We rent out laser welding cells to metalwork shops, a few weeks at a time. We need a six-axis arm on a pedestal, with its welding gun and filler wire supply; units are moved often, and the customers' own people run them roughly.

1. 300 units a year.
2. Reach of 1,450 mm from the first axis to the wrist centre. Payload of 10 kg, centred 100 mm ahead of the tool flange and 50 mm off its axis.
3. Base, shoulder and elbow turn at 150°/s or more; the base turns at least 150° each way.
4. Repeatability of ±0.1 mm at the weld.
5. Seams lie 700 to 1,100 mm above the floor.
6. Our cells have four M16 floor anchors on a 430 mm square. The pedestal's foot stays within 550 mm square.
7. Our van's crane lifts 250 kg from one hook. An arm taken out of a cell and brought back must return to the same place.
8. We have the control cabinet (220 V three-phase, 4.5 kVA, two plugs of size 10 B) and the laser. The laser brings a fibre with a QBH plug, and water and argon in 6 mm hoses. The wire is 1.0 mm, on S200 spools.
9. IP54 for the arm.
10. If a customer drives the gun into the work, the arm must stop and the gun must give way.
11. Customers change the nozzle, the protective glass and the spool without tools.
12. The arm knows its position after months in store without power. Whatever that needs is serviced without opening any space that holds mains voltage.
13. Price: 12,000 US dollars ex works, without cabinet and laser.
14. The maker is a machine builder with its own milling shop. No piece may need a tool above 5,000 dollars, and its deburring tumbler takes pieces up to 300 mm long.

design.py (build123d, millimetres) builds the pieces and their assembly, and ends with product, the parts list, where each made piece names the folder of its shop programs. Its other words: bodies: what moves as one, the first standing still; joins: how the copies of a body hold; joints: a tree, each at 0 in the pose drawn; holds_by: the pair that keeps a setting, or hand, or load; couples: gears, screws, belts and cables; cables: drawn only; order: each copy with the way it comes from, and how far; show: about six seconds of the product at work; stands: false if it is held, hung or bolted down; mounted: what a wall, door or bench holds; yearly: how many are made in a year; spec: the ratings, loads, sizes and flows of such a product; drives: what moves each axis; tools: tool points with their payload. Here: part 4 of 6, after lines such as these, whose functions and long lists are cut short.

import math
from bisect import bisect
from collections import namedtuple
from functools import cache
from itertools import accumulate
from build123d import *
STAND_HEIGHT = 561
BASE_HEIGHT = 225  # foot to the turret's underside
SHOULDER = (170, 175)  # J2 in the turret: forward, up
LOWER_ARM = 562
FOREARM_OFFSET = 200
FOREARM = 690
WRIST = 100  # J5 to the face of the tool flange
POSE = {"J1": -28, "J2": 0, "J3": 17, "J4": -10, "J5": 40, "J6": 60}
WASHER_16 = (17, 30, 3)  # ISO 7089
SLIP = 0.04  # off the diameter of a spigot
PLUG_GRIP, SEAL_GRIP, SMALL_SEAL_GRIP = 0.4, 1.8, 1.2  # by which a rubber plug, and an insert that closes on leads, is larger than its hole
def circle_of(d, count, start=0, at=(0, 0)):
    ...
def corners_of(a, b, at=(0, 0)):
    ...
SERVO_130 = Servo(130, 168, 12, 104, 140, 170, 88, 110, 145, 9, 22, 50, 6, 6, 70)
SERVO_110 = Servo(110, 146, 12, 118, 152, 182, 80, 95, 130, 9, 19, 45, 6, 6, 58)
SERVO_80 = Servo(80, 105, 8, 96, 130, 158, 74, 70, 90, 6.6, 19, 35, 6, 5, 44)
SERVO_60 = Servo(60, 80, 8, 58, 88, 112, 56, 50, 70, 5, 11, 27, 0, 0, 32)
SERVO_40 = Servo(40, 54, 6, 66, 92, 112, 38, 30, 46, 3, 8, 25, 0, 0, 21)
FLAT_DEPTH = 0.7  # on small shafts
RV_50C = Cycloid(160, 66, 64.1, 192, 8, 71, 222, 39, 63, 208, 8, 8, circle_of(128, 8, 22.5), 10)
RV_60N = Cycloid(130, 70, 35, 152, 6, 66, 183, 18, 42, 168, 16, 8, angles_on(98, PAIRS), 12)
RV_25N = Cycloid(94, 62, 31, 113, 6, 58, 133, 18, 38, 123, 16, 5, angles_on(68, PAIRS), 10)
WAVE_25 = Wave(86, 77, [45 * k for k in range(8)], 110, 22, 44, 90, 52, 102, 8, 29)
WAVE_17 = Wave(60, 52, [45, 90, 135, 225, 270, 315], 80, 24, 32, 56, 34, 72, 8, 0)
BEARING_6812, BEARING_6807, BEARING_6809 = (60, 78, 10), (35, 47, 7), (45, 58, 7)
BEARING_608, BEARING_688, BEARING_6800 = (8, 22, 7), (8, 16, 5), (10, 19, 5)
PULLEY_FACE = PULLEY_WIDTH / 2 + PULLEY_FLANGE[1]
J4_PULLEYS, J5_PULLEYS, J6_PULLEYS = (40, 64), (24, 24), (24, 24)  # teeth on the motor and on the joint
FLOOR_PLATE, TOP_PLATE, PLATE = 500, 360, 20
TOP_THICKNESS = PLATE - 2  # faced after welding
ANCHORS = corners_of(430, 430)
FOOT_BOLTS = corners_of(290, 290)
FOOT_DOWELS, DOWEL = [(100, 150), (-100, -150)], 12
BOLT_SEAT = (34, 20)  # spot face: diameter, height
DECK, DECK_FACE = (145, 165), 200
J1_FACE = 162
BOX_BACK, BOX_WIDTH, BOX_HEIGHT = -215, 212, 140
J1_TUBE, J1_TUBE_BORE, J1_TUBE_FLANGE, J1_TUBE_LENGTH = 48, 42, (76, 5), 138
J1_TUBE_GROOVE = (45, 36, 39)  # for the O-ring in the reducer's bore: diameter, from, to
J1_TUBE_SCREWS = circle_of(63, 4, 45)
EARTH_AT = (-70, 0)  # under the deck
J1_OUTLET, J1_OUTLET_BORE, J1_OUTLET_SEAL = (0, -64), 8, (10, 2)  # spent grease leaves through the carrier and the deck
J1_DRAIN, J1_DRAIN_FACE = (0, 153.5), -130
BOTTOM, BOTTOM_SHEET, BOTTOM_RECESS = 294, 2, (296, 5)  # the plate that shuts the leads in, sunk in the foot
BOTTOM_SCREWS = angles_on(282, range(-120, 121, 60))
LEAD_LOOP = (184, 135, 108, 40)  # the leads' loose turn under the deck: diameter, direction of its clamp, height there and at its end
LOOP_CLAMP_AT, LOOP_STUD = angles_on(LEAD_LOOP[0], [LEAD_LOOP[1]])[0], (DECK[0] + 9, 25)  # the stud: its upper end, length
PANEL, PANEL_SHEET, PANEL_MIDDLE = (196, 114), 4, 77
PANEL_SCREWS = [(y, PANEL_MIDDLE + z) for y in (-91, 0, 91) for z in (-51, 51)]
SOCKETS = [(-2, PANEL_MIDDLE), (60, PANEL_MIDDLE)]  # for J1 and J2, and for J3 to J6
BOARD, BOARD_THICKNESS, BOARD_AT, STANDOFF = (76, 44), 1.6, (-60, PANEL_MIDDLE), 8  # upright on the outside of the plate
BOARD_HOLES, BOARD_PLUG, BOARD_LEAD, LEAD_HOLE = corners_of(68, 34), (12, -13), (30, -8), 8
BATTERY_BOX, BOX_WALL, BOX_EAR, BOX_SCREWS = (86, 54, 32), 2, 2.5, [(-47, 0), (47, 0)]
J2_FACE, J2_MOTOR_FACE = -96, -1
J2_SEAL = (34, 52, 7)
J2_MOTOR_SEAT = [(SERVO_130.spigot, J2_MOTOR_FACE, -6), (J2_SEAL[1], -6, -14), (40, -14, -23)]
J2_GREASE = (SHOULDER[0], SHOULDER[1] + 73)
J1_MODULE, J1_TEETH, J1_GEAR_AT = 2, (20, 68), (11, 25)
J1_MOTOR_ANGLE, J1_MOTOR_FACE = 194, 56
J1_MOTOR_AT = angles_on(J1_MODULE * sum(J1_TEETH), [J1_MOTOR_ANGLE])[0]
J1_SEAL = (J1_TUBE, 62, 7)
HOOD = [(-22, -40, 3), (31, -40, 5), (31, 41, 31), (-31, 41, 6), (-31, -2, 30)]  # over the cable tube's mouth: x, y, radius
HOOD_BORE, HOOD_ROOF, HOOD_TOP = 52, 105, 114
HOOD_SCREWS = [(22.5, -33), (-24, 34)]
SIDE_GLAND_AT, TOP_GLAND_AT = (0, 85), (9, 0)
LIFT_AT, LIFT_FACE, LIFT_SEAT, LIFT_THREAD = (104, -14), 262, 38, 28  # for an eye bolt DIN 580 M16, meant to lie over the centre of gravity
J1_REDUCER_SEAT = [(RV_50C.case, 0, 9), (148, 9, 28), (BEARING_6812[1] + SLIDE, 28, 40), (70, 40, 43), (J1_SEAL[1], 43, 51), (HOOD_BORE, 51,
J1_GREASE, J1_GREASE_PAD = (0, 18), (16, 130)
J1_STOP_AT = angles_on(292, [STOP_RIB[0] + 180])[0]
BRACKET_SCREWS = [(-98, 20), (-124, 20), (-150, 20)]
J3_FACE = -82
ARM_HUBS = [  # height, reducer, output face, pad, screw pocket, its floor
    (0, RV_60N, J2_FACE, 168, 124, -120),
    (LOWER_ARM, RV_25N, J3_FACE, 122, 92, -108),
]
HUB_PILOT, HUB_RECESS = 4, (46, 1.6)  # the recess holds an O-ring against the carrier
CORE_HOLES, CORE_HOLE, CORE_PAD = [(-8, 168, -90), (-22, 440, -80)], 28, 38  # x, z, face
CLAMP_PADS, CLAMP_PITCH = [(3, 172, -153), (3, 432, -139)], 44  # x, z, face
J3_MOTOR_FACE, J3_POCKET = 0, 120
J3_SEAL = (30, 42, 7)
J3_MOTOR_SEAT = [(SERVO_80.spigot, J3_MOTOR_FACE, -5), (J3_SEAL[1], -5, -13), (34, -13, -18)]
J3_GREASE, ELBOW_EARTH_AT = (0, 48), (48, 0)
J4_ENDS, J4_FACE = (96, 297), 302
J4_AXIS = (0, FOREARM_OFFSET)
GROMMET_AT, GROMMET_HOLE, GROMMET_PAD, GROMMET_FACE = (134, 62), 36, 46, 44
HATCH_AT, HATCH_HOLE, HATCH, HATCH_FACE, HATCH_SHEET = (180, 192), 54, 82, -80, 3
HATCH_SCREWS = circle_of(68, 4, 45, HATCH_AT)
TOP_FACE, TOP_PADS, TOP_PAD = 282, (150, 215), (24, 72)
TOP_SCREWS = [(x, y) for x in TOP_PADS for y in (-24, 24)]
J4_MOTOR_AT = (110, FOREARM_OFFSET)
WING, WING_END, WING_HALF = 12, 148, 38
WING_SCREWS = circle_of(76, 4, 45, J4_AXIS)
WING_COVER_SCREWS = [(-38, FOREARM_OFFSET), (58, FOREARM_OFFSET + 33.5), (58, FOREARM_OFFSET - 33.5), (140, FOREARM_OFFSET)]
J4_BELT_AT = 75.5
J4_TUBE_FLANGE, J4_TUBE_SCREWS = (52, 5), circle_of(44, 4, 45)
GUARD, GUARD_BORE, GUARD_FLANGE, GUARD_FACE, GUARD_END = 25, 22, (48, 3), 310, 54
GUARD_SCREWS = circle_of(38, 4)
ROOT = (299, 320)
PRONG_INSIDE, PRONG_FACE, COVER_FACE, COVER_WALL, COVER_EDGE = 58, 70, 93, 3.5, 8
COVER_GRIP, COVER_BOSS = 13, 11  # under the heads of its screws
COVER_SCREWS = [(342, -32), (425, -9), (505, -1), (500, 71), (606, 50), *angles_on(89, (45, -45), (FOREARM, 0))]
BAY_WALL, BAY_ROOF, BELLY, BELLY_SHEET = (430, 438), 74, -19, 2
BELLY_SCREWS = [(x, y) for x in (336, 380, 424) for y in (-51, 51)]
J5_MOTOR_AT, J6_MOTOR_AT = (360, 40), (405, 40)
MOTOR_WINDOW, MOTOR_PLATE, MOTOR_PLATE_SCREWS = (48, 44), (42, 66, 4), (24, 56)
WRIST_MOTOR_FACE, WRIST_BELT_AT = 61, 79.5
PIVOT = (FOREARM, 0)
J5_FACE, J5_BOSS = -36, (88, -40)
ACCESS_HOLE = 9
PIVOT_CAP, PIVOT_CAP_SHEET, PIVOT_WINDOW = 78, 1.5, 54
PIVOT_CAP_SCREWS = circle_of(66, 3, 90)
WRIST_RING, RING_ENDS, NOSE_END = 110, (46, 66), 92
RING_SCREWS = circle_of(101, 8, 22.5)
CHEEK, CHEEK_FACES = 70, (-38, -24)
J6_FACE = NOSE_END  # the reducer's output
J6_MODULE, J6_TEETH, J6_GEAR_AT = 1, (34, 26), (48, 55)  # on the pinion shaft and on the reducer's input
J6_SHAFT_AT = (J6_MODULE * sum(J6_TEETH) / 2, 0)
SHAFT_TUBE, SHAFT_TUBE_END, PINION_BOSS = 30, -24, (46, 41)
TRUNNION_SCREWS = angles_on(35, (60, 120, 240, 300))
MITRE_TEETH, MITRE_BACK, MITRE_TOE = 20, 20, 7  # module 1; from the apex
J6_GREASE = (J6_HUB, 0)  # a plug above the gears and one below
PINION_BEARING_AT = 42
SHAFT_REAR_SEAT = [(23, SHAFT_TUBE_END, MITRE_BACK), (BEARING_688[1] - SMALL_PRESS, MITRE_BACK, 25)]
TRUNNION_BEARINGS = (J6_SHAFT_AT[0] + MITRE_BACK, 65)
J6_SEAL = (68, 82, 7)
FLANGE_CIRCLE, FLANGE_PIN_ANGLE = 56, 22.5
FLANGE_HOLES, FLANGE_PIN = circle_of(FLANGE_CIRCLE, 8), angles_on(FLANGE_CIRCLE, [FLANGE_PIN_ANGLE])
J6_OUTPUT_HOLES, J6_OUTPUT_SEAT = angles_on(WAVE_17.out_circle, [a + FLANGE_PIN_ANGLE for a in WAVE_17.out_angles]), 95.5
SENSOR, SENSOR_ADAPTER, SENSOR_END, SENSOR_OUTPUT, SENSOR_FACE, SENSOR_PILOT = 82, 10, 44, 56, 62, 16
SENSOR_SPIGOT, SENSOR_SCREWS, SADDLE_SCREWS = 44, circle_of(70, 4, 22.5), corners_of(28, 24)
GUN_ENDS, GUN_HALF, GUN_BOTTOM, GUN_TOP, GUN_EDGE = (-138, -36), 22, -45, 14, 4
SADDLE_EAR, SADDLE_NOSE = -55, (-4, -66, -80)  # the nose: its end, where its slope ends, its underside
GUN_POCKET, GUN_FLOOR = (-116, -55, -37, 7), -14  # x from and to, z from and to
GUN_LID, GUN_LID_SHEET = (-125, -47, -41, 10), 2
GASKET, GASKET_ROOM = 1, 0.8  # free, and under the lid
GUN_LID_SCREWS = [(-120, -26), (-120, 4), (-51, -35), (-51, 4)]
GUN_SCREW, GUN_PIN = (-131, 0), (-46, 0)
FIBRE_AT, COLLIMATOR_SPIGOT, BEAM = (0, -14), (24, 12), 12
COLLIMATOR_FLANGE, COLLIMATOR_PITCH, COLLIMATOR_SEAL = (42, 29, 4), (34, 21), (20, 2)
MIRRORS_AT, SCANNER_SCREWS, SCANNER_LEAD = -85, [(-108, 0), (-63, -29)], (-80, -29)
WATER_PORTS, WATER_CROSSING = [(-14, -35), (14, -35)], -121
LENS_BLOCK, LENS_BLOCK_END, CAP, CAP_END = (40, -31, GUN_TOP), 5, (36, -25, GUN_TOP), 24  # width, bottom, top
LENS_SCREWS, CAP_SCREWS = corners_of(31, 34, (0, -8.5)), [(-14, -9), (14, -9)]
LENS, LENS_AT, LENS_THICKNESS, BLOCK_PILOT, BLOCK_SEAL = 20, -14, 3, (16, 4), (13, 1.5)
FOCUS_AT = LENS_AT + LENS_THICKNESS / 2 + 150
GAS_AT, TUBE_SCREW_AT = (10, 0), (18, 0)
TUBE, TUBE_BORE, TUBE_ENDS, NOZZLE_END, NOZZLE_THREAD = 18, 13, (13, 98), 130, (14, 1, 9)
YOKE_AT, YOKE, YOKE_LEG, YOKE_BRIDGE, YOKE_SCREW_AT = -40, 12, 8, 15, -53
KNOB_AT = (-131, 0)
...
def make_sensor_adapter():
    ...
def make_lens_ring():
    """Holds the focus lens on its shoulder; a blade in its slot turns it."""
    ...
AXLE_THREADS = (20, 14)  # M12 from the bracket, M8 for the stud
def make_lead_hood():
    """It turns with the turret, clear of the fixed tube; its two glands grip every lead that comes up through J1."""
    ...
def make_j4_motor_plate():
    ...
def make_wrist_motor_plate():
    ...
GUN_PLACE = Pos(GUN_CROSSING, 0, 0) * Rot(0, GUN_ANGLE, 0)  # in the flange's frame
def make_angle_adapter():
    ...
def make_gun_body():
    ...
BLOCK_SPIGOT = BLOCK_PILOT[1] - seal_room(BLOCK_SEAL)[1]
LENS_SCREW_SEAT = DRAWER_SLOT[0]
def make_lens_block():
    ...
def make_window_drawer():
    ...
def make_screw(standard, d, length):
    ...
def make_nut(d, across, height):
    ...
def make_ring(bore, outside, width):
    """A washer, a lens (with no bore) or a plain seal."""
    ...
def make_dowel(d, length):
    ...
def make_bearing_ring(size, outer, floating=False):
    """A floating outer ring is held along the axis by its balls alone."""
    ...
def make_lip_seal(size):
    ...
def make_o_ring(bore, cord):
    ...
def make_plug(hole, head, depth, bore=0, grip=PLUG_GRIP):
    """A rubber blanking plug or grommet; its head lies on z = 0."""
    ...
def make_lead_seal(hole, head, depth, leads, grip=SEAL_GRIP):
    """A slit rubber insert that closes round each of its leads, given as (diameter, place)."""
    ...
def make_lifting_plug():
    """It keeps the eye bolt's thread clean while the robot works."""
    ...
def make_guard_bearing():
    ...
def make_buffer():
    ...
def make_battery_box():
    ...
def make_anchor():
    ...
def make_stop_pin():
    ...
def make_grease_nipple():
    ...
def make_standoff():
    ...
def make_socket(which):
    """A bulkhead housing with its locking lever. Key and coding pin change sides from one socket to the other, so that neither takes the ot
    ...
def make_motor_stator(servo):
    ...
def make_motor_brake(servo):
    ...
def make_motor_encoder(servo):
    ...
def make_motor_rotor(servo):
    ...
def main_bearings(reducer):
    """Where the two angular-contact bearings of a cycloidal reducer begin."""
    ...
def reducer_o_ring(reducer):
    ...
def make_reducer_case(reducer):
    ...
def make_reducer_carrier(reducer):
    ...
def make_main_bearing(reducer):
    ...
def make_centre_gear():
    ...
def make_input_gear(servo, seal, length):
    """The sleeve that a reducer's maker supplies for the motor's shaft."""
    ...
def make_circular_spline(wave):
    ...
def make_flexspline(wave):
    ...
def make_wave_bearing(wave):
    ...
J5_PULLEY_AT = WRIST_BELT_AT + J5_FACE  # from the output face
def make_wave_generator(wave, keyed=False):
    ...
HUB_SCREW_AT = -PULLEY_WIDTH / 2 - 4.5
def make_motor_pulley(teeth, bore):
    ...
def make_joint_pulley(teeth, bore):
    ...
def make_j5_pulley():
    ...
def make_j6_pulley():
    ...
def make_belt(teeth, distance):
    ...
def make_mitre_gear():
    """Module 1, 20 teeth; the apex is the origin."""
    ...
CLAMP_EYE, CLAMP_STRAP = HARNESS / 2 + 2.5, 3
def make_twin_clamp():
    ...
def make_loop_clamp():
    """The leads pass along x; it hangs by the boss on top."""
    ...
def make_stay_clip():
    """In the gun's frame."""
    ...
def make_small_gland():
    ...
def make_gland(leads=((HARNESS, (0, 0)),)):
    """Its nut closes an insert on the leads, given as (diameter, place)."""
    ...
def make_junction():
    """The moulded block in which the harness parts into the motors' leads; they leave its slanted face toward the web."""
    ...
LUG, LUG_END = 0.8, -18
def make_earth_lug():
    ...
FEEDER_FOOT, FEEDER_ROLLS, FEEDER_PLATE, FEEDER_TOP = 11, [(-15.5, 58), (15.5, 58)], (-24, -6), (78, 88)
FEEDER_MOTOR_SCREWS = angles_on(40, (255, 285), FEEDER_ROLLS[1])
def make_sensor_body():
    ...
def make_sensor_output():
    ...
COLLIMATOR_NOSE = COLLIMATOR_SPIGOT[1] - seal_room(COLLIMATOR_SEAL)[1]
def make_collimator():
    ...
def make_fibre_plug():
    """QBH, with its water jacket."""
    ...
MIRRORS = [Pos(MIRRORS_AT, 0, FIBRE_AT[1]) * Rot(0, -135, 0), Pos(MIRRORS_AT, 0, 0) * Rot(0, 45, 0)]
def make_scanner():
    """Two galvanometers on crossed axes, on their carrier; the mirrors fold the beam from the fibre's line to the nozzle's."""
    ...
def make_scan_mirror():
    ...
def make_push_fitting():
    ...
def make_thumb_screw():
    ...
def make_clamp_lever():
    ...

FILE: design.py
def make_pointer():
    """Its barrel sits on a ball joint, and is aimed at the focus."""
    ball = point("x", POINTER_LINE, POINTER_BLOCK[1] + 6)
    with BuildPart() as part:
        rod(POINTER_STALK - SLIP, POINTER_AT[0], ball.X, "x", [POINTER_LINE])
        with Locations(Plane(ball, z_dir=Vector(FOCUS_AT, 0, 0) - ball)):
            Cylinder(4.5, 14, align=(Align.CENTER, Align.CENTER, Align.MIN))
            Sphere(4)
    return part.part


# The guide's last leg points at the focus; its rear end sits in the puller's outlet
GUIDE_SLANT = math.radians(GUIDE_BEND[0])
GUIDE_RUN = (math.hypot(*WIRE_LINE) - GUIDE_BEND[1] * (1 - math.cos(GUIDE_SLANT))) / math.sin(GUIDE_SLANT)
GUIDE_START = FOCUS_AT - GUIDE_RUN * math.cos(GUIDE_SLANT) - GUIDE_BEND[1] * math.sin(GUIDE_SLANT) - GUIDE_LEGS[0]


def make_wire_puller():
    face = -GUN_HALF - PULLER_DEPTH
    with BuildPart() as part:
        prism(oblong(*PULLER, 4), "y", -GUN_HALF, face, edge=2)
        rod(9, PULLER[0] - 8, PULLER[1] + 6, "x", [WIRE_LINE], edge=1)
        drill(2, PULLER[0] - 8, PULLER[1] + 6, "x", [WIRE_LINE])
        drill(GUIDE_TUBE[0] + 0.1, PULLER[1] - 2, PULLER[1] + 6, "x", [WIRE_LINE])
        counterbore(4, face, face + 4, -GUN_HALF, "y", PULLER_SCREWS)
    return part.part


# ================================================================ Layout

ON_BASE = Pos(0, 0, STAND_HEIGHT) * Rot(0, 0, -90)
ON_TURRET = ON_BASE * Pos(0, 0, BASE_HEIGHT) * Rot(0, 0, POSE["J1"])
ON_ARM = ON_TURRET * Pos(SHOULDER[0], 0, SHOULDER[1]) * Rot(0, POSE["J2"], 0)
ON_ELBOW = ON_ARM * Pos(0, 0, LOWER_ARM) * Rot(0, POSE["J3"], 0)
ON_FOREARM = ON_ELBOW * Pos(0, 0, FOREARM_OFFSET) * Rot(POSE["J4"], 0, 0)
ON_WRIST = ON_FOREARM * Pos(FOREARM, 0, 0) * Rot(0, POSE["J5"], 0)
ON_FLANGE = ON_WRIST * Pos(WRIST, 0, 0) * Rot(POSE["J6"], 0, 0)
ON_GUN = ON_FLANGE * GUN_PLACE
AXIS = (0, 0)
RIGHT, LEFT = -1, 1


def along(frame, z):
    return frame * Pos(0, 0, z)


def on(frame, axis, places, t, way=1):
    return [frame * place for place in spots(axis, places, t, way)]


def belt_place(frame, axis, first, second, t):
    start = point(axis, first, t)
    return frame * Plane(start, point(axis, second, t) - start, UNIT[axis]).location


def on_flat(frame, shaft, z, length):
    """A set screw whose tip stands on a shaft's flat."""
    return frame * spot("x", (0, z), shaft / 2 - FLAT_DEPTH + length)


# Reducers: the half on the inner link, and the half on the outer link
J1_CARRIER = along(ON_BASE, J1_FACE)
J1_CASE = along(ON_TURRET, J1_FACE - BASE_HEIGHT) * Rot(0, 0, J1_MOTOR_ANGLE)
J2_CASE, J2_CARRIER = ON_TURRET * spot("y", SHOULDER, J2_FACE), ON_ARM * spot("y", AXIS, J2_FACE)
J3_CARRIER, J3_CASE = ON_ARM * spot("y", (0, LOWER_ARM), J3_FACE), ON_ELBOW * spot("y", AXIS, J3_FACE)
J4_GEAR, J4_OUTPUT = ON_ELBOW * spot("x", J4_AXIS, J4_FACE, -1), ON_FOREARM * spot("x", AXIS, J4_FACE, -1)
J5_GEAR, J5_OUTPUT = ON_FOREARM * spot("y", PIVOT, J5_FACE, -1), ON_WRIST * spot("y", AXIS, J5_FACE, -1)
J6_GEAR, J6_SPLINE = ON_WRIST * spot("x", AXIS, J6_FACE, -1), ON_FLANGE * spot("x", AXIS, J6_FACE - WRIST, -1) * Rot(0, 0, -FLANGE_PIN_ANGLE)

# Motors
J1_MOTOR = ON_TURRET * spot("z", J1_MOTOR_AT, J1_MOTOR_FACE, -1) * Rot(0, 0, -J1_MOTOR_ANGLE)
J1_ROTOR = J1_MOTOR * Rot(0, 0, 180 / J1_TEETH[0])
J2_MOTOR = ON_TURRET * spot("y", SHOULDER, J2_MOTOR_FACE, -1)
J3_MOTOR = ON_ELBOW * spot("y", AXIS, J3_MOTOR_FACE, -1) * Rot(0, 0, 180)
J4_MOTOR = ON_ELBOW * spot("x", J4_MOTOR_AT, J4_ENDS[0], -1) * Rot(0, 0, -90)
WRIST_SIDES = ((RIGHT, J5_MOTOR_AT), (LEFT, J6_MOTOR_AT))
J5_MOTOR, J6_MOTOR = WRIST_MOTORS = [ON_FOREARM * spot("y", at, side * WRIST_MOTOR_FACE, side) * Rot(0, 0, -90 * side) for side, at in WRIST_SIDES]
WRIST_PLATES = [ON_FOREARM * spot("y", at, side * PRONG_FACE, side) for side, at in WRIST_SIDES]
J2_INPUT, J3_INPUT = 88, 74  # lengths of the input gears

# Shafts and pulleys
J1_TUBE_PLACE = along(ON_BASE, DECK[0])
J4_TUBE = ON_ELBOW * spot("x", J4_AXIS, J4_HUB, -1)
J4_GUARD = ON_FOREARM * spot("x", AXIS, GUARD_FACE, -1)
J4_PULLEY, J4_MOTOR_PULLEY = along(J4_TUBE, J4_HUB - J4_BELT_AT), along(J4_MOTOR, J4_ENDS[0] - J4_BELT_AT)
J5_PULLEY = along(J5_GEAR, J5_PULLEY_AT)
J5_MOTOR_PULLEY, J6_MOTOR_PULLEY = [along(motor, WRIST_BELT_AT - WRIST_MOTOR_FACE) for motor in WRIST_MOTORS]
TRUNNION = ON_WRIST * spot("y", AXIS, 0)
J6_INPUT = TRUNNION * Rot(0, 0, 180 / MITRE_TEETH)
J6_PINION = ON_WRIST * spot("x", J6_SHAFT_AT, 0)
J6_NOSE, J6_OUTPUT = ON_WRIST * spot("x", AXIS, 0), ON_FLANGE * spot("x", AXIS, -WRIST)
J6_WAVE = J6_GEAR * Rot(0, 0, 180 / J6_TEETH[1])
MITRE_BEARINGS = [along(TRUNNION, y) for y in TRUNNION_BEARINGS]
END_WASHER, WIDE_WASHER = (4.3, 10, 1.6), (4.3, 14, 1.6)  # over bores of 8, and of 10
SHAFT_ENDS = [J6_INPUT * spot("z", AXIS, J6_SHAFT_AT[0] + MITRE_TOE, -1), along(J6_INPUT, WRIST_BELT_AT + PULLEY_FACE), J6_PINION * spot("z", AXIS, MITRE_TOE, -1)]
WAVE_ENDS = [along(J5_PULLEY, PULLEY_FACE), along(J6_WAVE, J6_INPUT_GEAR[2])]

# Covers, cable fittings and the wire supply
PANEL_PLACE = ON_BASE * spot("x", (0, PANEL_MIDDLE), BOX_BACK - PANEL_SHEET)
SOCKET_PLACES = on(ON_BASE, "x", SOCKETS, BOX_BACK - PANEL_SHEET, -1)
EARTH = ON_BASE * spot("z", EARTH_AT, DECK[0], -1) * Rot(0, 0, 90)
ELBOW_EARTH = ON_ELBOW * spot("y", ELBOW_EARTH_AT, J3_MOTOR_FACE) * Rot(0, 0, 90)
BATTERY_PLACE = ON_BASE * spot("x", BOARD_AT, BOX_BACK - PANEL_SHEET, -1) * Rot(0, 0, 90)
BOARD_PLACE = along(BATTERY_PLACE, STANDOFF)
LOOP_CLAMP = ON_BASE * Pos(*LOOP_CLAMP_AT, LEAD_LOOP[2]) * Rot(0, 0, LEAD_LOOP[1] - 90)
SIDE_GLAND, TOP_GLAND = ON_TURRET * spot("y", SIDE_GLAND_AT, HOOD[0][1], -1), ON_TURRET * spot("z", TOP_GLAND_AT, HOOD_TOP)
BUFFER_PLACES = [ON_ARM * place for place in buffer_seats()]
GROMMET_PLACE, GUARD_MOUTH = ON_ELBOW * spot("y", GROMMET_AT, GROMMET_FACE), ON_FOREARM * spot("x", AXIS, ROOT[1])
GROMMET_LEADS = [*zip(ELBOW_LEADS, circle_of(GROMMET_CIRCLE, 8)), (EARTH_LEAD, AXIS)]
GUARD_LEADS = list(zip(ELBOW_LEADS[2:6], circle_of(GUARD_CIRCLE, 4)))
HATCH_PLACE = ON_ELBOW * spot("y", HATCH_AT, HATCH_FACE, -1)
JUNCTION_PLACE = HATCH_PLACE * Rot(180, 0, 0)
CLAMP_PLACES = [ON_ARM * spot("y", (x, z), face, -1) for x, z, face in CLAMP_PADS]
CONDUIT_TIES = [clamp * spot("y", (-CLAMP_PITCH / 2, CLAMP_EYE), y) * Rot(0, 0, -135) for clamp, y in zip(CLAMP_PLACES, (30, -30))]
CAP_PLACES = [ON_FOREARM * spot("y", PIVOT, side * COVER_FACE, side) * Rot(0, 0, 90 + 90 * side) for side in (RIGHT, LEFT)]
MAST_PLACE = ON_ELBOW * Pos(*MAST_AT, TOP_FACE + MAST_SHEET)
AXLE_PLACE = ON_TURRET * spot("y", SPOOL_AT, BRACKET_AT + BRACKET_SHEET)
FEEDER = ON_TURRET * Pos(*WIRE_AT, SHELF_TOP)

# Tool
TOOL_FACE = ON_FLANGE * spot("x", AXIS, 0)
BEAM_LINE = ON_GUN * spot("x", AXIS, 0)
COLLIMATOR = ON_GUN * spot("x", FIBRE_AT, GUN_ENDS[0], -1)
FITTINGS = [*on(ON_GUN, "x", WATER_PORTS, GUN_ENDS[0], -1), ON_GUN * spot("z", GAS_AT, CAP[1], -1)]
GUIDE_PLACE = ON_GUN * Pos(GUIDE_START, *WIRE_LINE) * Rot(math.degrees(math.atan2(WIRE_LINE[0], -WIRE_LINE[1])), 0, 0)
TIP_PLACE = GUIDE_PLACE * Pos(GUIDE_LEGS[0], 0, GUIDE_BEND[1]) * Rot(0, -GUIDE_BEND[0], 0) * spot("x", (0, -GUIDE_BEND[1]), GUIDE_LEGS[1] - WIRE_TIP[2])
GUN_SIDE = ON_GUN * spot("y", AXIS, 0)


def tie_place(frame, at, way, lock):
    """z lies along the sleeve, and x as near as it can to the side of the lock."""
    return frame * Plane(at, Vector(way).cross(Vector(lock)).cross(Vector(way)), way).location


SLEEVE_TIES = [  # at the mouth of the process sleeve, and on its arch over the wrist
    ("lower arm", tie_place(ON_ARM, (-39, -164, 540), (-0.3, -0.2, 0.9), (-1, 0, 0))),
    ("tool", tie_place(COLLIMATOR, (23, 14, 240), (-0.25, -0.4, -0.9), (0, 1, 0))),
    ("tool", tie_place(COLLIMATOR, (8.5, 2, 195), (-0.3, -0.1, -0.95), (0, 1, 0))),
]


def case_screws(frame, gear):
    return on(frame, "z", case_holes(gear), gear.flange_from, -1)


def motor_screws(frame, servo):
    return on(frame, "z", motor_holes(servo), -servo.flange, -1)


Screws = namedtuple("Screws", "standard d length body places")
CAP_SCREW, BUTTON, SET_SCREW, STUD = "ISO4762", "ISO7380", "ISO4026", "ROD"
SCREWS = {
    "Foot bolt": Screws(CAP_SCREW, 16, 40, "base", on(ON_BASE, "z", FOOT_BOLTS, BOLT_SEAT[1] + WASHER_16[2])),
    "Connector plate screw": Screws(CAP_SCREW, 4, 10, "base", on(ON_BASE, "x", PANEL_SCREWS, BOX_BACK - PANEL_SHEET, -1)),
    "Socket screw": Screws(CAP_SCREW, 4, 8, "base", on(ON_BASE, "x", socket_screws(), BOX_BACK - PANEL_SHEET - 4, -1)),
    "Board screw": Screws(BUTTON, 3, 6, "base", on(BOARD_PLACE, "z", BOARD_HOLES, BOARD_THICKNESS)),
    "Battery box screw": Screws(BUTTON, 3, 6, "base", on(BATTERY_PLACE, "z", BOX_SCREWS, BOX_EAR)),
    "J1 carrier screw": Screws(CAP_SCREW, 10, 35, "base", on(ON_BASE, "z", RV_50C.out_holes, DECK[0], -1)),
    "J1 tube screw": Screws(CAP_SCREW, 4, 12, "base", on(ON_BASE, "z", J1_TUBE_SCREWS, DECK[0] - J1_TUBE_FLANGE[1], -1)),
    "Earth screw": Screws(CAP_SCREW, 4, 8, "base", [along(EARTH, LUG)]),
    "Loop clamp stud with thread lock": Screws(STUD, 8, LOOP_STUD[1], "base", on(ON_BASE, "z", [LOOP_CLAMP_AT], LOOP_STUD[0] - LOOP_STUD[1], -1)),
    "Bottom plate screw with thread lock": Screws(BUTTON, 4, 8, "base", on(ON_BASE, "z", BOTTOM_SCREWS, BOTTOM_RECESS[1] - BOTTOM_SHEET, -1)),
    "Hood screw": Screws(CAP_SCREW, 5, 65, "turret", on(ON_TURRET, "z", HOOD_SCREWS, HOOD_TOP)),
    "J1 case screw": Screws(CAP_SCREW, 8, 40, "turret", case_screws(J1_CASE, RV_50C)),
    "J1 motor screw": Screws(CAP_SCREW, 8, 25, "turret", motor_screws(J1_MOTOR, SERVO_110)),
    "J1 pinion screw with thread lock": Screws(SET_SCREW, 5, 6, "J1 rotor", [J1_ROTOR * spot("x", (0, J1_PINION_SCREW), -SERVO_110.shaft / 2 - 6, -1)]),
    "J1 grease plug with sealant": Screws(SET_SCREW, 10, 10, "base", on(ON_BASE, "y", [J1_DRAIN], J1_DRAIN_FACE, -1)),
    "J2 case screw": Screws(CAP_SCREW, 8, 40, "turret", case_screws(J2_CASE, RV_60N)),
    "J2 motor screw": Screws(CAP_SCREW, 8, 25, "turret", motor_screws(J2_MOTOR, SERVO_130)),
    "J2 input screw with thread lock": Screws(CAP_SCREW, 6, 20, "J2 rotor", [along(J2_MOTOR, SERVO_130.out + 8)]),
    "J2 carrier screw": Screws(CAP_SCREW, 12, 40, "lower arm", on(J2_CARRIER, "z", RV_60N.out_holes, ARM_HUBS[0][5] - J2_FACE, -1)),
    "J3 carrier screw": Screws(CAP_SCREW, 10, 45, "lower arm", on(J3_CARRIER, "z", RV_25N.out_holes, ARM_HUBS[1][5] - J3_FACE, -1)),
    "Grease plug with sealant": Screws(SET_SCREW, 10, 10, "lower arm", [ON_ARM * spot("y", (0, hub[0]), hub[5], -1) for hub in ARM_HUBS]),
    "Cable clamp screw": Screws(CAP_SCREW, 6, 12, "lower arm", [along(place, CLAMP_STRAP) for place in CLAMP_PLACES]),
    "J3 case screw": Screws(CAP_SCREW, 5, 30, "elbow", case_screws(J3_CASE, RV_25N)),
    "J3 motor screw": Screws(CAP_SCREW, 6, 20, "elbow", motor_screws(J3_MOTOR, SERVO_80)),
    "J3 input screw with thread lock": Screws(CAP_SCREW, 5, 20, "J3 rotor", [along(J3_MOTOR, SERVO_80.out + 8)]),
    "Elbow earth screw": Screws(CAP_SCREW, 4, 8, "elbow", [along(ELBOW_EARTH, LUG)]),
    "Hatch screw with thread lock": Screws(CAP_SCREW, 4, 10, "elbow", on(ON_ELBOW, "y", HATCH_SCREWS, HATCH_FACE - HATCH_SHEET, -1)),
    "Mast plate screw with thread lock": Screws(CAP_SCREW, 8, 16, "elbow", on(ON_ELBOW, "z", TOP_SCREWS, TOP_FACE + MAST_SHEET)),
    "Mast screw with thread lock": Screws(CAP_SCREW, 6, 16, "elbow", on(MAST_PLACE, "z", CENTRE, -MAST_SHEET, -1)),
    "J4 gear screw": Screws(CAP_SCREW, 4, 30, "elbow", case_screws(J4_GEAR, WAVE_25)),
    "J4 plate screw": Screws(CAP_SCREW, 5, 16, "elbow", on(ON_ELBOW, "x", WING_SCREWS, J4_ENDS[0] - WING + 5.5, -1)),
    "J4 motor screw": Screws(CAP_SCREW, 5, 12, "elbow", on(J4_MOTOR, "z", motor_holes(SERVO_60), WING - 5.5)),
    "J4 cover screw": Screws(CAP_SCREW, 4, 20, "elbow", on(ON_ELBOW, "x", WING_COVER_SCREWS, J4_ENDS[0] - WING - COVER_GRIP, -1)),

    "J4 tube screw with thread lock": Screws(CAP_SCREW, 3, 10, "J4 input", on(J4_TUBE, "z", J4_TUBE_SCREWS, J4_TUBE_FLANGE[1])),
    "J4 pulley screw with thread lock": Screws(SET_SCREW, 4, 10, "J4 input", [on_flat(J4_PULLEY, BEARING_6807[0], 0, 10)]),
    "J4 motor pulley screw with thread lock": Screws(SET_SCREW, 3, 4, "J4 rotor", [on_flat(J4_MOTOR_PULLEY, SERVO_60.shaft, HUB_SCREW_AT, 4)]),
    "J4 output screw": Screws(CAP_SCREW, 4, 25, "forearm", on(ON_FOREARM, "x", j4_output_holes(), ROOT[1])),
    "Guard screw with thread lock": Screws(CAP_SCREW, 3, 8, "forearm", on(J4_GUARD, "z", GUARD_SCREWS, GUARD_FLANGE[1])),
    "Belly screw with thread lock": Screws(BUTTON, 4, 8, "forearm", on(ON_FOREARM, "z", BELLY_SCREWS, BELLY - BELLY_SHEET, -1)),
    "J5 gear screw": Screws(CAP_SCREW, 4, 16, "forearm", on(J5_GEAR, "z", case_holes(WAVE_17), WAVE_17.flange_to)),
    "Wrist motor screw": Screws(CAP_SCREW, 3, 12, "forearm", [p for plate in WRIST_PLATES for p in on(plate, "z", motor_holes(SERVO_40), -2)]),
    "Motor plate screw": Screws(CAP_SCREW, 4, 10, "forearm", [p for plate in WRIST_PLATES for p in on(plate, "z", motor_plate_screws(AXIS), MOTOR_PLATE[2])]),
    "Forearm cover screw": Screws(CAP_SCREW, 4, 20, "forearm", [p for side in (RIGHT, LEFT) for p in on(ON_FOREARM, "y", COVER_SCREWS, side * (PRONG_FACE + COVER_GRIP), side)]),
    "Pivot cap screw with thread lock": Screws(BUTTON, 3, 5, "forearm", [p for cap in CAP_PLACES for p in on(cap, "z", PIVOT_CAP_SCREWS, PIVOT_CAP_SHEET)]),
    "J5 motor pulley screw with thread lock": Screws(SET_SCREW, 3, 4, "J5 rotor", [on_flat(J5_MOTOR_PULLEY, SERVO_40.shaft, HUB_SCREW_AT, 4)]),
    "J6 motor pulley screw with thread lock": Screws(SET_SCREW, 3, 4, "J6 rotor", [on_flat(J6_MOTOR_PULLEY, SERVO_40.shaft, HUB_SCREW_AT, 4)]),
    "J5 pulley screw with thread lock": Screws(BUTTON, 4, 8, "J5 input", [along(WAVE_ENDS[0], WIDE_WASHER[2])]),
    "J5 output screw": Screws(CAP_SCREW, 4, 20, "wrist", on(TRUNNION, "z", j5_output_holes(), CHEEK_FACES[1])),
    "Trunnion screw": Screws(CAP_SCREW, 4, 20, "wrist", on(TRUNNION, "z", TRUNNION_SCREWS, TRUNNION_HEAD[1])),
    "J6 gear screw": Screws(CAP_SCREW, 4, 16, "wrist", on(J6_GEAR, "z", case_holes(WAVE_17), WAVE_17.flange_to)),
    "J6 grease plug with sealant": Screws(SET_SCREW, 6, 6, "wrist", [ON_WRIST * spot("z", J6_GREASE, side * (WRIST_RING / 2 - 1), side) for side in (1, -1)]),
    "Nose screw": Screws(CAP_SCREW, 4, 35, "wrist", on(J6_NOSE, "z", RING_SCREWS, NOSE_END)),
    "Input shaft screw with thread lock": Screws(BUTTON, 4, 8, "J6 input", [along(end, END_WASHER[2]) for end in SHAFT_ENDS[:2]]),
    "Pinion shaft screw with thread lock": Screws(BUTTON, 4, 8, "J6 pinion", [along(SHAFT_ENDS[2], END_WASHER[2])]),
    "Input gear screw with thread lock": Screws(BUTTON, 4, 8, "J6 wave", [along(WAVE_ENDS[1], WIDE_WASHER[2])]),
    "J6 output screw": Screws(CAP_SCREW, 4, 12, "tool", on(J6_OUTPUT, "z", J6_OUTPUT_HOLES, J6_OUTPUT_SEAT)),
    "Flange screw": Screws(CAP_SCREW, 4, 12, "tool", on(TOOL_FACE, "z", FLANGE_HOLES, 5)),
    "Sensor screw": Screws(CAP_SCREW, 5, 25, "tool", on(TOOL_FACE, "z", SENSOR_SCREWS, 24)),
    "Angle adapter screw": Screws(CAP_SCREW, 5, 20, "tool", on(TOOL_FACE, "z", SADDLE_SCREWS, SENSOR_FACE + 12)),
    "Gun screw": Screws(CAP_SCREW, 5, 16, "tool", on(ON_GUN, "z", [GUN_SCREW], SADDLE_EAR, -1)),
    "Yoke screw": Screws(CAP_SCREW, 4, 16, "tool", [ON_GUN * spot("y", (YOKE_AT, YOKE_SCREW_AT), side * (GUN_HALF + YOKE_LEG), side) for side in (RIGHT, LEFT)]),
    "Scanner screw with sealant": Screws(CAP_SCREW, 3, 10, "tool", on(ON_GUN, "y", SCANNER_SCREWS, GUN_FLOOR + 3)),
    "Gun lid screw with thread lock": Screws(BUTTON, 3, 8, "tool", on(ON_GUN, "y", GUN_LID_SCREWS, GUN_HALF + GASKET_ROOM + GUN_LID_SHEET)),
    "Collimator screw": Screws(CAP_SCREW, 3, 10, "tool", on(COLLIMATOR, "z", corners_of(*COLLIMATOR_PITCH), COLLIMATOR_FLANGE[2])),
    "Stay screw": Screws(CAP_SCREW, 4, 16, "tool", on(ON_GUN, "y", TERMINAL_SCREWS, -GUN_HALF - STAY_SHEET, -1)),
    "Stay clip screw with thread lock": Screws(CAP_SCREW, 5, 12, "tool", on(ON_GUN, "y", [STAY_END], STAY_CLIP[2] - GUN_HALF)),
    "Water plug with sealant": Screws(SET_SCREW, 4, 4, "tool", [ON_GUN * spot("y", (WATER_CROSSING, WATER_PORTS[0][1]), -GUN_HALF, -1)]),
    "Lens block screw": Screws(CAP_SCREW, 3, 40, "tool", on(BEAM_LINE, "z", LENS_SCREWS, LENS_SCREW_SEAT)),
    "Lens cap screw": Screws(CAP_SCREW, 3, 16, "tool", on(BEAM_LINE, "z", CAP_SCREWS, CAP_END - 9)),
    "Nozzle tube screw with thread lock": Screws(SET_SCREW, 4, 5, "tool", on(ON_GUN, "z", [TUBE_SCREW_AT], (TUBE - SLIP) / 2 + 5)),
    "Terminal box screw": Screws(CAP_SCREW, 4, 40, "tool", on(ON_GUN, "y", TERMINAL_SCREWS, GUN_HALF + TERMINAL_DEPTH - 5)),
    "Pointer screw with thread lock": Screws(SET_SCREW, 3, 5, "tool", on(ON_GUN, "y", [(POINTER_SCREW_AT, POINTER_LINE[1])], POINTER_LINE[0] + (POINTER_STALK - SLIP) / 2 + 5)),
    "Puller screw with sealant": Screws(CAP_SCREW, 4, 35, "tool", on(ON_GUN, "y", PULLER_SCREWS, 4 - GUN_HALF - PULLER_DEPTH, -1)),
    "Guide holder screw": Screws(CAP_SCREW, 4, 30, "tool", on(ON_GUN, "y", HOLDER_SCREWS, HOLDER_FACE + 4, -1)),
    "Wire guide screw with thread lock": Screws(SET_SCREW, 3, 4, "tool", on(ON_GUN, "y", GUIDE_SCREWS, WIRE_LINE[0] - GUIDE_TUBE[0] / 2 - 4, -1)),
    "Bracket screw": Screws(CAP_SCREW, 8, 90, "turret", on(ON_TURRET, "y", BRACKET_SCREWS, BRACKET_AT + BRACKET_SHEET)),
    "Axle bolt": Screws(CAP_SCREW, 12, 25, "turret", on(AXLE_PLACE, "z", CENTRE, -BRACKET_SHEET, -1)),
    "Axle stud with thread lock": Screws(STUD, 8, 50, "turret", [along(AXLE_PLACE, AXLE_END - AXLE_THREADS[1] + 50)]),
    "Feeder motor screw": Screws(CAP_SCREW, 4, 25, "turret", on(FEEDER, "x", FEEDER_MOTOR_SCREWS, FEEDER_PLATE[1])),
    "Feeder screw": Screws(CAP_SCREW, 6, 16, "turret", on(FEEDER, "z", FEEDER_SCREWS, -BRACKET_SHEET, -1)),
}


def screws(name):
    return [place * make_screw(*SCREWS[name][:3]) for place in SCREWS[name].places]


def many(places, piece):
    return [place * piece for place in places]


def with_main_bearings(frame, reducer):
    return many([along(frame, z) for z in main_bearings(reducer)], make_main_bearing(reducer))


def with_o_ring(frame, reducer):
    return along(frame, reducer_o_ring(reducer)) * make_o_ring(reducer.case - 3.2, 2)


def belt_between(frame, axis, first, second, t, teeth):
    return belt_place(frame, axis, first, second, t) * make_belt(teeth, math.dist(first, second))


if __name__ == "__main__":
    assembly = Compound(children=[
        # Pedestal
        Location() * make_floor_plate(),  # Floor plate-1
        Pos(0, 0, PLATE) * make_column(),  # Column-1
        along(ON_BASE, -TOP_THICKNESS) * make_top_plate(),  # Top plate-1
        *many(spots("z", ANCHORS, 0), make_anchor()),  # Floor anchor
        *many(spots("z", ANCHORS, PLATE), make_ring(*WASHER_16)),  # Anchor washer
        *many(spots("z", ANCHORS, PLATE + WASHER_16[2]), make_nut(16, 24, 14.8)),  # Anchor nut
        *many(on(ON_BASE, "z", FOOT_DOWELS, -DOWEL), make_dowel(DOWEL, 30)),  # Foot dowel
        # Base
        ON_BASE * make_base(),  # Base-1
        *many(on(ON_BASE, "z", FOOT_BOLTS, BOLT_SEAT[1]), make_ring(*WASHER_16)),  # Foot washer
        *screws("Foot bolt"),  # Foot bolt
        PANEL_PLACE * make_connector_plate(),  # Connector plate-1
        *screws("Connector plate screw"),  # Connector plate screw
        SOCKET_PLACES[0] * make_socket(0),  # Turret socket-1
        SOCKET_PLACES[1] * make_socket(1),  # Harness socket-1
        *screws("Socket screw"),  # Socket screw
        *many(on(BOARD_PLACE, "z", BOARD_HOLES, -STANDOFF), make_standoff()),  # Standoff
        BOARD_PLACE * make_battery_board(),  # Battery board-1
        *screws("Board screw"),  # Board screw
        BATTERY_PLACE * Pos(BOARD_LEAD) * make_plug(LEAD_HOLE, LEAD_HOLE + 3, PANEL_SHEET + 1, EARTH_LEAD),  # Battery grommet-1
        BATTERY_PLACE * make_battery_box(),  # Battery box-1
        *screws("Battery box screw"),  # Battery box screw
        EARTH * make_earth_lug(),  # Earth lug-1
        *screws("Earth screw"),  # Earth screw
        *screws("Loop clamp stud with thread lock"),  # Loop clamp stud with thread lock
        LOOP_CLAMP * make_loop_clamp(),  # Loop clamp-1
        along(ON_BASE, BOTTOM_RECESS[1] - BOTTOM_SHEET) * make_bottom_plate(),  # Bottom plate-1
        *screws("Bottom plate screw with thread lock"),  # Bottom plate screw with thread lock
        # J1
        J1_CARRIER * make_reducer_carrier(RV_50C),  # J1 reducer carrier-1
        J1_CARRIER * Pos(*J1_OUTLET, -seal_room(J1_OUTLET_SEAL)[1] / 2) * make_o_ring(*J1_OUTLET_SEAL),  # Outlet O-ring-1
        J1_CASE * make_reducer_case(RV_50C),  # J1 reducer case-1
        *with_main_bearings(J1_CASE, RV_50C),  # J1 main bearing
        J1_CASE * make_centre_gear(),  # J1 centre gear-1
        with_o_ring(J1_CASE, RV_50C),  # J1 O-ring-1
        *screws("J1 carrier screw"),  # J1 carrier screw
        *screws("J1 case screw"),  # J1 case screw
        J1_TUBE_PLACE * make_j1_cable_tube(),  # J1 cable tube-1
        along(J1_TUBE_PLACE, sum(J1_TUBE_GROOVE[1:]) / 2) * make_o_ring(J1_TUBE_GROOVE[0], 2),  # Tube O-ring-1
        *many([J1_TUBE_PLACE * spot("z", AXIS, -J1_TUBE_FLANGE[1], -1), along(J1_TUBE_PLACE, J1_TUBE_LENGTH)], make_plug(J1_TUBE_BORE, J1_TUBE, 8, J1_TUBE_BORE - 1.4)),  # Tube bush
        *screws("J1 tube screw"),  # J1 tube screw
        ON_TURRET * make_turret(),  # Turret-1
        ON_TURRET * make_lead_hood(),  # Lead hood-1
        *screws("Hood screw"),  # Hood screw
        SIDE_GLAND * make_gland(),  # Harness gland-2
        TOP_GLAND * make_gland(TOP_GLAND_LEADS),  # Lead gland-1
        ON_TURRET * spot("z", LIFT_AT, LIFT_FACE) * make_lifting_plug(),  # Lifting thread plug-1
        along(ON_TURRET, J1_REDUCER_SEAT[2][2] - BEARING_6812[2]) * make_bearing_ring(BEARING_6812, False, floating=True),  # Centre gear bearing inner-1
        along(ON_TURRET, J1_REDUCER_SEAT[2][2] - BEARING_6812[2]) * make_bearing_ring(BEARING_6812, True, floating=True),  # Centre gear bearing outer-1
        ON_TURRET * spot("z", AXIS, J1_REDUCER_SEAT[4][2], -1) * make_lip_seal(J1_SEAL),  # J1 seal-1
        ON_TURRET * spot("z", J1_STOP_AT, 0, -1) * make_stop_pin(),  # Stop pin-1
        J1_MOTOR * make_motor_stator(SERVO_110),  # J1 stator-1
        J1_MOTOR * make_motor_brake(SERVO_110),  # J1 brake-1
        J1_MOTOR * make_motor_encoder(SERVO_110),  # J1 encoder-1
        J1_ROTOR * make_motor_rotor(SERVO_110),  # J1 rotor-1
        J1_ROTOR * make_j1_pinion(),  # J1 pinion-1
        *screws("J1 pinion screw with thread lock"),  # J1 pinion screw with thread lock
        *screws("J1 motor screw"),  # J1 motor screw
        ON_TURRET * spot("y", J1_GREASE, J1_GREASE_PAD[1]) * make_grease_nipple(),  # Grease nipple-1
        *screws("J1 grease plug with sealant"),  # J1 grease plug with sealant
        # J2
        J2_CASE * make_reducer_case(RV_60N),  # J2 reducer case-1
        J2_CARRIER * make_reducer_carrier(RV_60N),  # J2 reducer carrier-1
        *with_main_bearings(J2_CASE, RV_60N),  # J2 main bearing
        with_o_ring(J2_CASE, RV_60N),  # J2 O-ring-1
        *screws("J2 case screw"),  # J2 case screw
        ON_TURRET * spot("y", SHOULDER, J2_MOTOR_SEAT[1][2] + J2_SEAL[2], -1) * make_lip_seal(J2_SEAL),  # J2 seal-1
        J2_MOTOR * make_motor_stator(SERVO_130),  # J2 stator-1
        J2_MOTOR * make_motor_brake(SERVO_130),  # J2 brake-1
        J2_MOTOR * make_motor_encoder(SERVO_130),  # J2 encoder-1
        J2_MOTOR * make_motor_rotor(SERVO_130),  # J2 rotor-1
        J2_MOTOR * make_input_gear(SERVO_130, J2_SEAL, J2_INPUT),  # J2 input gear-1
        *screws("J2 input screw with thread lock"),  # J2 input screw with thread lock
        *screws("J2 motor screw"),  # J2 motor screw
        ON_TURRET * spot("y", J2_GREASE, J2_MOTOR_FACE) * make_grease_nipple(),  # Grease nipple-2
        ON_ARM * make_lower_arm(),  # Lower arm-1
        *many([along(carrier, -HUB_RECESS[1] / 2) for carrier in (J2_CARRIER, J3_CARRIER)], make_o_ring(HUB_RECESS[0] - 4, 2)),  # Carrier O-ring
        *screws("J2 carrier screw"),  # J2 carrier screw
        *screws("Grease plug with sealant"),  # Grease plug with sealant
        *many([ON_ARM * spot("y", (x, z), face) for x, z, face in CORE_HOLES], make_plug(CORE_HOLE, CORE_HOLE + 6, 6)),  # Core plug
        *many(CLAMP_PLACES, make_twin_clamp()),  # Cable clamp
        *many(BUFFER_PLACES, make_buffer()),  # Stop buffer
        *screws("Cable clamp screw"),  # Cable clamp screw
        # J3
        J3_CARRIER * make_reducer_carrier(RV_25N),  # J3 reducer carrier-1
        J3_CASE * make_reducer_case(RV_25N),  # J3 reducer case-1
        *with_main_bearings(J3_CASE, RV_25N),  # J3 main bearing
        with_o_ring(J3_CASE, RV_25N),  # J3 O-ring-1
        *screws("J3 carrier screw"),  # J3 carrier screw
        *screws("J3 case screw"),  # J3 case screw
        ON_ELBOW * make_elbow_housing(),  # Elbow housing-1
        ON_ELBOW * spot("y", AXIS, J3_MOTOR_SEAT[1][2] + J3_SEAL[2], -1) * make_lip_seal(J3_SEAL),  # J3 seal-1
        J3_MOTOR * make_motor_stator(SERVO_80),  # J3 stator-1
        J3_MOTOR * make_motor_brake(SERVO_80),  # J3 brake-1
        J3_MOTOR * make_motor_encoder(SERVO_80),  # J3 encoder-1
        J3_MOTOR * make_motor_rotor(SERVO_80),  # J3 rotor-1
        J3_MOTOR * make_input_gear(SERVO_80, J3_SEAL, J3_INPUT),  # J3 input gear-1
        *screws("J3 input screw with thread lock"),  # J3 input screw with thread lock
        *screws("J3 motor screw"),  # J3 motor screw
        ON_ELBOW * spot("y", J3_GREASE, J3_MOTOR_FACE) * make_grease_nipple(),  # Grease nipple-3
        ELBOW_EARTH * make_earth_lug(),  # Earth lug-2
        *screws("Elbow earth screw"),  # Elbow earth screw
        HATCH_PLACE * make_harness_hatch(),  # Harness hatch-1
        *screws("Hatch screw with thread lock"),  # Hatch screw with thread lock
        along(HATCH_PLACE, HATCH_SHEET) * make_gland(),  # Harness gland-1
        JUNCTION_PLACE * make_junction(),  # Harness junction-1
        GROMMET_PLACE * make_lead_seal(GROMMET_HOLE, GROMMET_HOLE + 8, 8, GROMMET_LEADS),  # Grommet-1
        # J4
        J4_GEAR * make_flexspline(WAVE_25),  # J4 flexspline-1
        along(J4_GEAR, WAVE_25.flange_from + 1) * make_wave_bearing(WAVE_25),  # J4 crossed roller bearing-1
        J4_OUTPUT * make_circular_spline(WAVE_25),  # J4 circular spline-1
        J4_GEAR * make_wave_generator(WAVE_25),  # J4 wave generator-1
        *screws("J4 gear screw"),  # J4 gear screw
        J4_TUBE * make_j4_drive_tube(),  # J4 drive tube-1
        ON_ELBOW * spot("x", J4_AXIS, 0) * make_j4_shield(),  # J4 shield-1
        *screws("J4 tube screw with thread lock"),  # J4 tube screw with thread lock
        along(J4_TUBE, J4_HUB - J4_BEARING_AT) * make_bearing_ring(BEARING_6807, False, floating=True),  # Drive tube bearing inner-1
        along(J4_TUBE, J4_HUB - J4_BEARING_AT) * make_bearing_ring(BEARING_6807, True, floating=True),  # Drive tube bearing outer-1
        ON_ELBOW * make_j4_motor_plate(),  # J4 motor plate-1
        *screws("J4 plate screw"),  # J4 plate screw
        J4_MOTOR * make_motor_stator(SERVO_60),  # J4 stator-1
        J4_MOTOR * make_motor_brake(SERVO_60),  # J4 brake-1
        J4_MOTOR * make_motor_encoder(SERVO_60),  # J4 encoder-1
        J4_MOTOR * make_motor_rotor(SERVO_60),  # J4 rotor-1
        *screws("J4 motor screw"),  # J4 motor screw
        J4_MOTOR_PULLEY * make_motor_pulley(J4_PULLEYS[0], SERVO_60.shaft),  # J4 motor pulley-1
        *screws("J4 motor pulley screw with thread lock"),  # J4 motor pulley screw with thread lock
        J4_PULLEY * make_joint_pulley(J4_PULLEYS[1], BEARING_6807[0] + SLIP),  # J4 pulley-1
        *screws("J4 pulley screw with thread lock"),  # J4 pulley screw with thread lock
        belt_between(ON_ELBOW, "x", J4_MOTOR_AT, J4_AXIS, J4_BELT_AT, J4_PULLEYS),  # J4 belt-1
        ON_ELBOW * make_j4_belt_cover(),  # J4 belt cover-1
        *screws("J4 cover screw"),  # J4 cover screw
        ON_ELBOW * spot("x", J4_AXIS, j4_cover_sizes()[3], -1) * make_guard_bearing(),  # Guard bearing-1
        # Forearm
        ON_FOREARM * make_forearm(),  # Forearm-1
        *screws("J4 output screw"),  # J4 output screw
        J4_GUARD * make_j4_cable_guard(),  # J4 cable guard-1
        J4_GUARD * make_guard_flange(),  # Guard flange-1
        along(J4_GUARD, GUARD_FACE - GUARD_END) * make_plug(GUARD_BORE, GUARD, 6, GUARD_BORE - 1.4),  # Guard bush-1
        GUARD_MOUTH * make_lead_seal(GUARD_BORE, GUARD, 8, GUARD_LEADS, SMALL_SEAL_GRIP),  # Guard seal-1
        *screws("Guard screw with thread lock"),  # Guard screw with thread lock
        *many(on(ON_FOREARM, "x", access_holes(), BAY_WALL[1]), make_plug(ACCESS_HOLE, ACCESS_HOLE + 4, 6)),  # Access plug
        along(ON_FOREARM, BELLY - BELLY_SHEET) * make_belly_plate(),  # Belly plate-1
        *screws("Belly screw with thread lock"),  # Belly screw with thread lock
        *many(WRIST_PLATES, make_wrist_motor_plate()),  # Wrist motor plate
        *screws("Motor plate screw"),  # Motor plate screw
        *many(WRIST_MOTORS, make_motor_stator(SERVO_40)),  # Wrist stator
        *many(WRIST_MOTORS, make_motor_brake(SERVO_40)),  # Wrist brake
        *many(WRIST_MOTORS, make_motor_encoder(SERVO_40)),  # Wrist encoder
        *many(WRIST_MOTORS, make_motor_rotor(SERVO_40)),  # Wrist rotor
        *screws("Wrist motor screw"),  # Wrist motor screw
        ON_FOREARM * make_right_forearm_cover(),  # Right forearm cover-1
        ON_FOREARM * make_left_forearm_cover(),  # Left forearm cover-1
        *screws("Forearm cover screw"),  # Forearm cover screw

        *many(CAP_PLACES, make_pivot_cap()),  # Pivot cap
        *screws("Pivot cap screw with thread lock"),  # Pivot cap screw with thread lock
        # J5
        J5_MOTOR_PULLEY * make_motor_pulley(J5_PULLEYS[0], SERVO_40.shaft),  # J5 motor pulley-1
        *screws("J5 motor pulley screw with thread lock"),  # J5 motor pulley screw with thread lock
        belt_between(ON_FOREARM, "y", J5_MOTOR_AT, PIVOT, RIGHT * WRIST_BELT_AT, J5_PULLEYS),  # J5 belt-1
        J5_PULLEY * make_j5_pulley(),  # J5 pulley-1
        *many(WAVE_ENDS, make_ring(*WIDE_WASHER)),  # Wide washer
        *screws("J5 pulley screw with thread lock"),  # J5 pulley screw with thread lock
        J5_GEAR * make_flexspline(WAVE_17),  # J5 flexspline-1
        along(J5_GEAR, WAVE_17.flange_from + 1) * make_wave_bearing(WAVE_17),  # J5 crossed roller bearing-1
        J5_OUTPUT * make_circular_spline(WAVE_17),  # J5 circular spline-1
        J5_GEAR * make_wave_generator(WAVE_17),  # J5 wave generator-1
        *screws("J5 gear screw"),  # J5 gear screw
        ON_WRIST * make_wrist_housing(),  # Wrist housing-1
        *screws("J5 output screw"),  # J5 output screw
        TRUNNION * make_j5_trunnion(),  # J5 trunnion-1
        *screws("Trunnion screw"),  # Trunnion screw
        along(TRUNNION, TRUNNION_HEAD[1] - BEARING_6809[2]) * make_bearing_ring(BEARING_6809, False, floating=True),  # Trunnion bearing inner-1
        along(TRUNNION, TRUNNION_HEAD[1] - BEARING_6809[2]) * make_bearing_ring(BEARING_6809, True, floating=True),  # Trunnion bearing outer-1
        # J6
        J6_MOTOR_PULLEY * make_motor_pulley(J6_PULLEYS[0], SERVO_40.shaft),  # J6 motor pulley-1
        *screws("J6 motor pulley screw with thread lock"),  # J6 motor pulley screw with thread lock
        belt_between(ON_FOREARM, "y", J6_MOTOR_AT, PIVOT, LEFT * WRIST_BELT_AT, J6_PULLEYS),  # J6 belt-1
        along(J6_INPUT, WRIST_BELT_AT) * make_j6_pulley(),  # J6 pulley-1
        J6_INPUT * make_j6_input_shaft(),  # J6 input shaft-1
        J6_PINION * make_j6_pinion_shaft(),  # J6 pinion shaft-1
        *many([along(J6_INPUT, J6_SHAFT_AT[0]), J6_PINION], make_mitre_gear()),  # Mitre gear
        *many(MITRE_BEARINGS, make_bearing_ring(BEARING_608, False)),  # Mitre bearing inner
        *many(MITRE_BEARINGS, make_bearing_ring(BEARING_608, True)),  # Mitre bearing outer
        along(J6_PINION, MITRE_BACK) * make_bearing_ring(BEARING_688, False),  # Shaft bearing inner-1
        along(J6_PINION, MITRE_BACK) * make_bearing_ring(BEARING_688, True),  # Shaft bearing outer-1
        along(J6_PINION, PINION_BEARING_AT) * make_bearing_ring(BEARING_6800, False, floating=True),  # Pinion bearing inner-1
        along(J6_PINION, PINION_BEARING_AT) * make_bearing_ring(BEARING_6800, True, floating=True),  # Pinion bearing outer-1
        *many(SHAFT_ENDS, make_ring(*END_WASHER)),  # End washer
        *screws("Input shaft screw with thread lock"),  # Input shaft screw with thread lock
        *screws("Pinion shaft screw with thread lock"),  # Pinion shaft screw with thread lock
        J6_PINION * spot("z", AXIS, SHAFT_TUBE_END, -1) * make_plug(SHAFT_REAR_SEAT[0][0], SHAFT_TUBE - 3, 6),  # Gear case plug-1
        J6_NOSE * make_wrist_nose(),  # Wrist nose-1
        *screws("Nose screw"),  # Nose screw
        *screws("J6 grease plug with sealant"),  # J6 grease plug with sealant
        J6_GEAR * make_flexspline(WAVE_17),  # J6 flexspline-1
        along(J6_GEAR, WAVE_17.flange_from + 1) * make_wave_bearing(WAVE_17),  # J6 crossed roller bearing-1
        J6_SPLINE * make_circular_spline(WAVE_17),  # J6 circular spline-1
        J6_WAVE * make_wave_generator(WAVE_17, keyed=True),  # J6 wave generator-1
        *screws("J6 gear screw"),  # J6 gear screw
        J6_WAVE * make_j6_input_gear(),  # J6 input gear-1
        *screws("Input gear screw with thread lock"),  # Input gear screw with thread lock
        J6_NOSE * spot("z", AXIS, NOSE_END, -1) * make_lip_seal(J6_SEAL),  # J6 seal-1
        J6_OUTPUT * make_tool_flange(),  # Tool flange-1
        *screws("J6 output screw"),  # J6 output screw
        # Collision mount and adapter
        TOOL_FACE * spot("z", FLANGE_PIN[0], -7) * make_dowel(4, 12),  # Tool dowel-1
        TOOL_FACE * make_sensor_adapter(),  # Sensor adapter-1
        *screws("Flange screw"),  # Flange screw
        TOOL_FACE * make_sensor_body(),  # Collision sensor body-1
        TOOL_FACE * make_sensor_output(),  # Collision sensor output-1
        *screws("Sensor screw"),  # Sensor screw
        ON_GUN * make_angle_adapter(),  # Angle adapter-1
        *screws("Angle adapter screw"),  # Angle adapter screw
        ON_GUN * spot("z", GUN_PIN, GUN_BOTTOM - 6) * make_dowel(4, 12),  # Tool dowel-2
        ON_GUN * Pos(YOKE_AT - YOKE / 2, 0, 0) * make_clamp_yoke(),  # Clamp yoke-1
        *screws("Yoke screw"),  # Yoke screw
        ON_GUN * Pos(YOKE_AT, 0, GUN_TOP + YOKE_BRIDGE + 3) * make_clamp_lever(),  # Clamp lever-1
        # Gun
        ON_GUN * make_gun_body(),  # Gun body-1
        *screws("Gun screw"),  # Gun screw
        *screws("Water plug with sealant"),  # Water plug with sealant
        *many(FITTINGS, make_push_fitting()),  # Hose fitting
        ON_GUN * make_scanner(),  # Scanner-1
        *many([ON_GUN * place for place in MIRRORS], make_scan_mirror()),  # Scan mirror
        ON_GUN * spot("y", SCANNER_LEAD, -GUN_HALF, -1) * make_small_gland(),  # Scanner gland-1
        *screws("Scanner screw with sealant"),  # Scanner screw with sealant
        ON_GUN * Pos(0, GUN_HALF, 0) * make_gun_gasket(),  # Gun gasket-1
        ON_GUN * Pos(0, GUN_HALF + GASKET_ROOM, 0) * make_gun_lid(),  # Gun lid-1
        *screws("Gun lid screw with thread lock"),  # Gun lid screw with thread lock
        COLLIMATOR * make_collimator(),  # Collimator-1
        along(COLLIMATOR, -(COLLIMATOR_NOSE + COLLIMATOR_SPIGOT[1]) / 2) * make_o_ring(*COLLIMATOR_SEAL),  # Collimator O-ring-1
        *screws("Collimator screw"),  # Collimator screw
        along(COLLIMATOR, 4) * make_ring(0, LENS, 3),  # Collimating lens-1
        COLLIMATOR * make_fibre_plug(),  # Fibre plug-1
        ON_GUN * Pos(*KNOB_AT, GUN_TOP + 2 - SLIP / 2) * make_thumb_screw(),  # Thumb screw-1
        ON_GUN * Pos(0, -GUN_HALF - STAY_SHEET, 0) * make_sleeve_stay(),  # Sleeve stay-1
        *screws("Stay screw"),  # Stay screw
        ON_GUN * make_stay_clip(),  # Stay clip-1
        *screws("Stay clip screw with thread lock"),  # Stay clip screw with thread lock
        along(BEAM_LINE, GUN_ENDS[1] - (BLOCK_SPIGOT + BLOCK_PILOT[1]) / 2) * make_o_ring(*BLOCK_SEAL),  # Lens block O-ring-1
        ON_GUN * make_lens_block(),  # Lens block-1
        *screws("Lens block screw"),  # Lens block screw
        along(BEAM_LINE, LENS_AT) * make_ring(0, LENS - 0.1, LENS_THICKNESS),  # Focus lens-1
        along(BEAM_LINE, LENS_AT + LENS_THICKNESS) * make_lens_ring(),  # Lens ring-1
        ON_GUN * make_window_drawer(),  # Window drawer-1
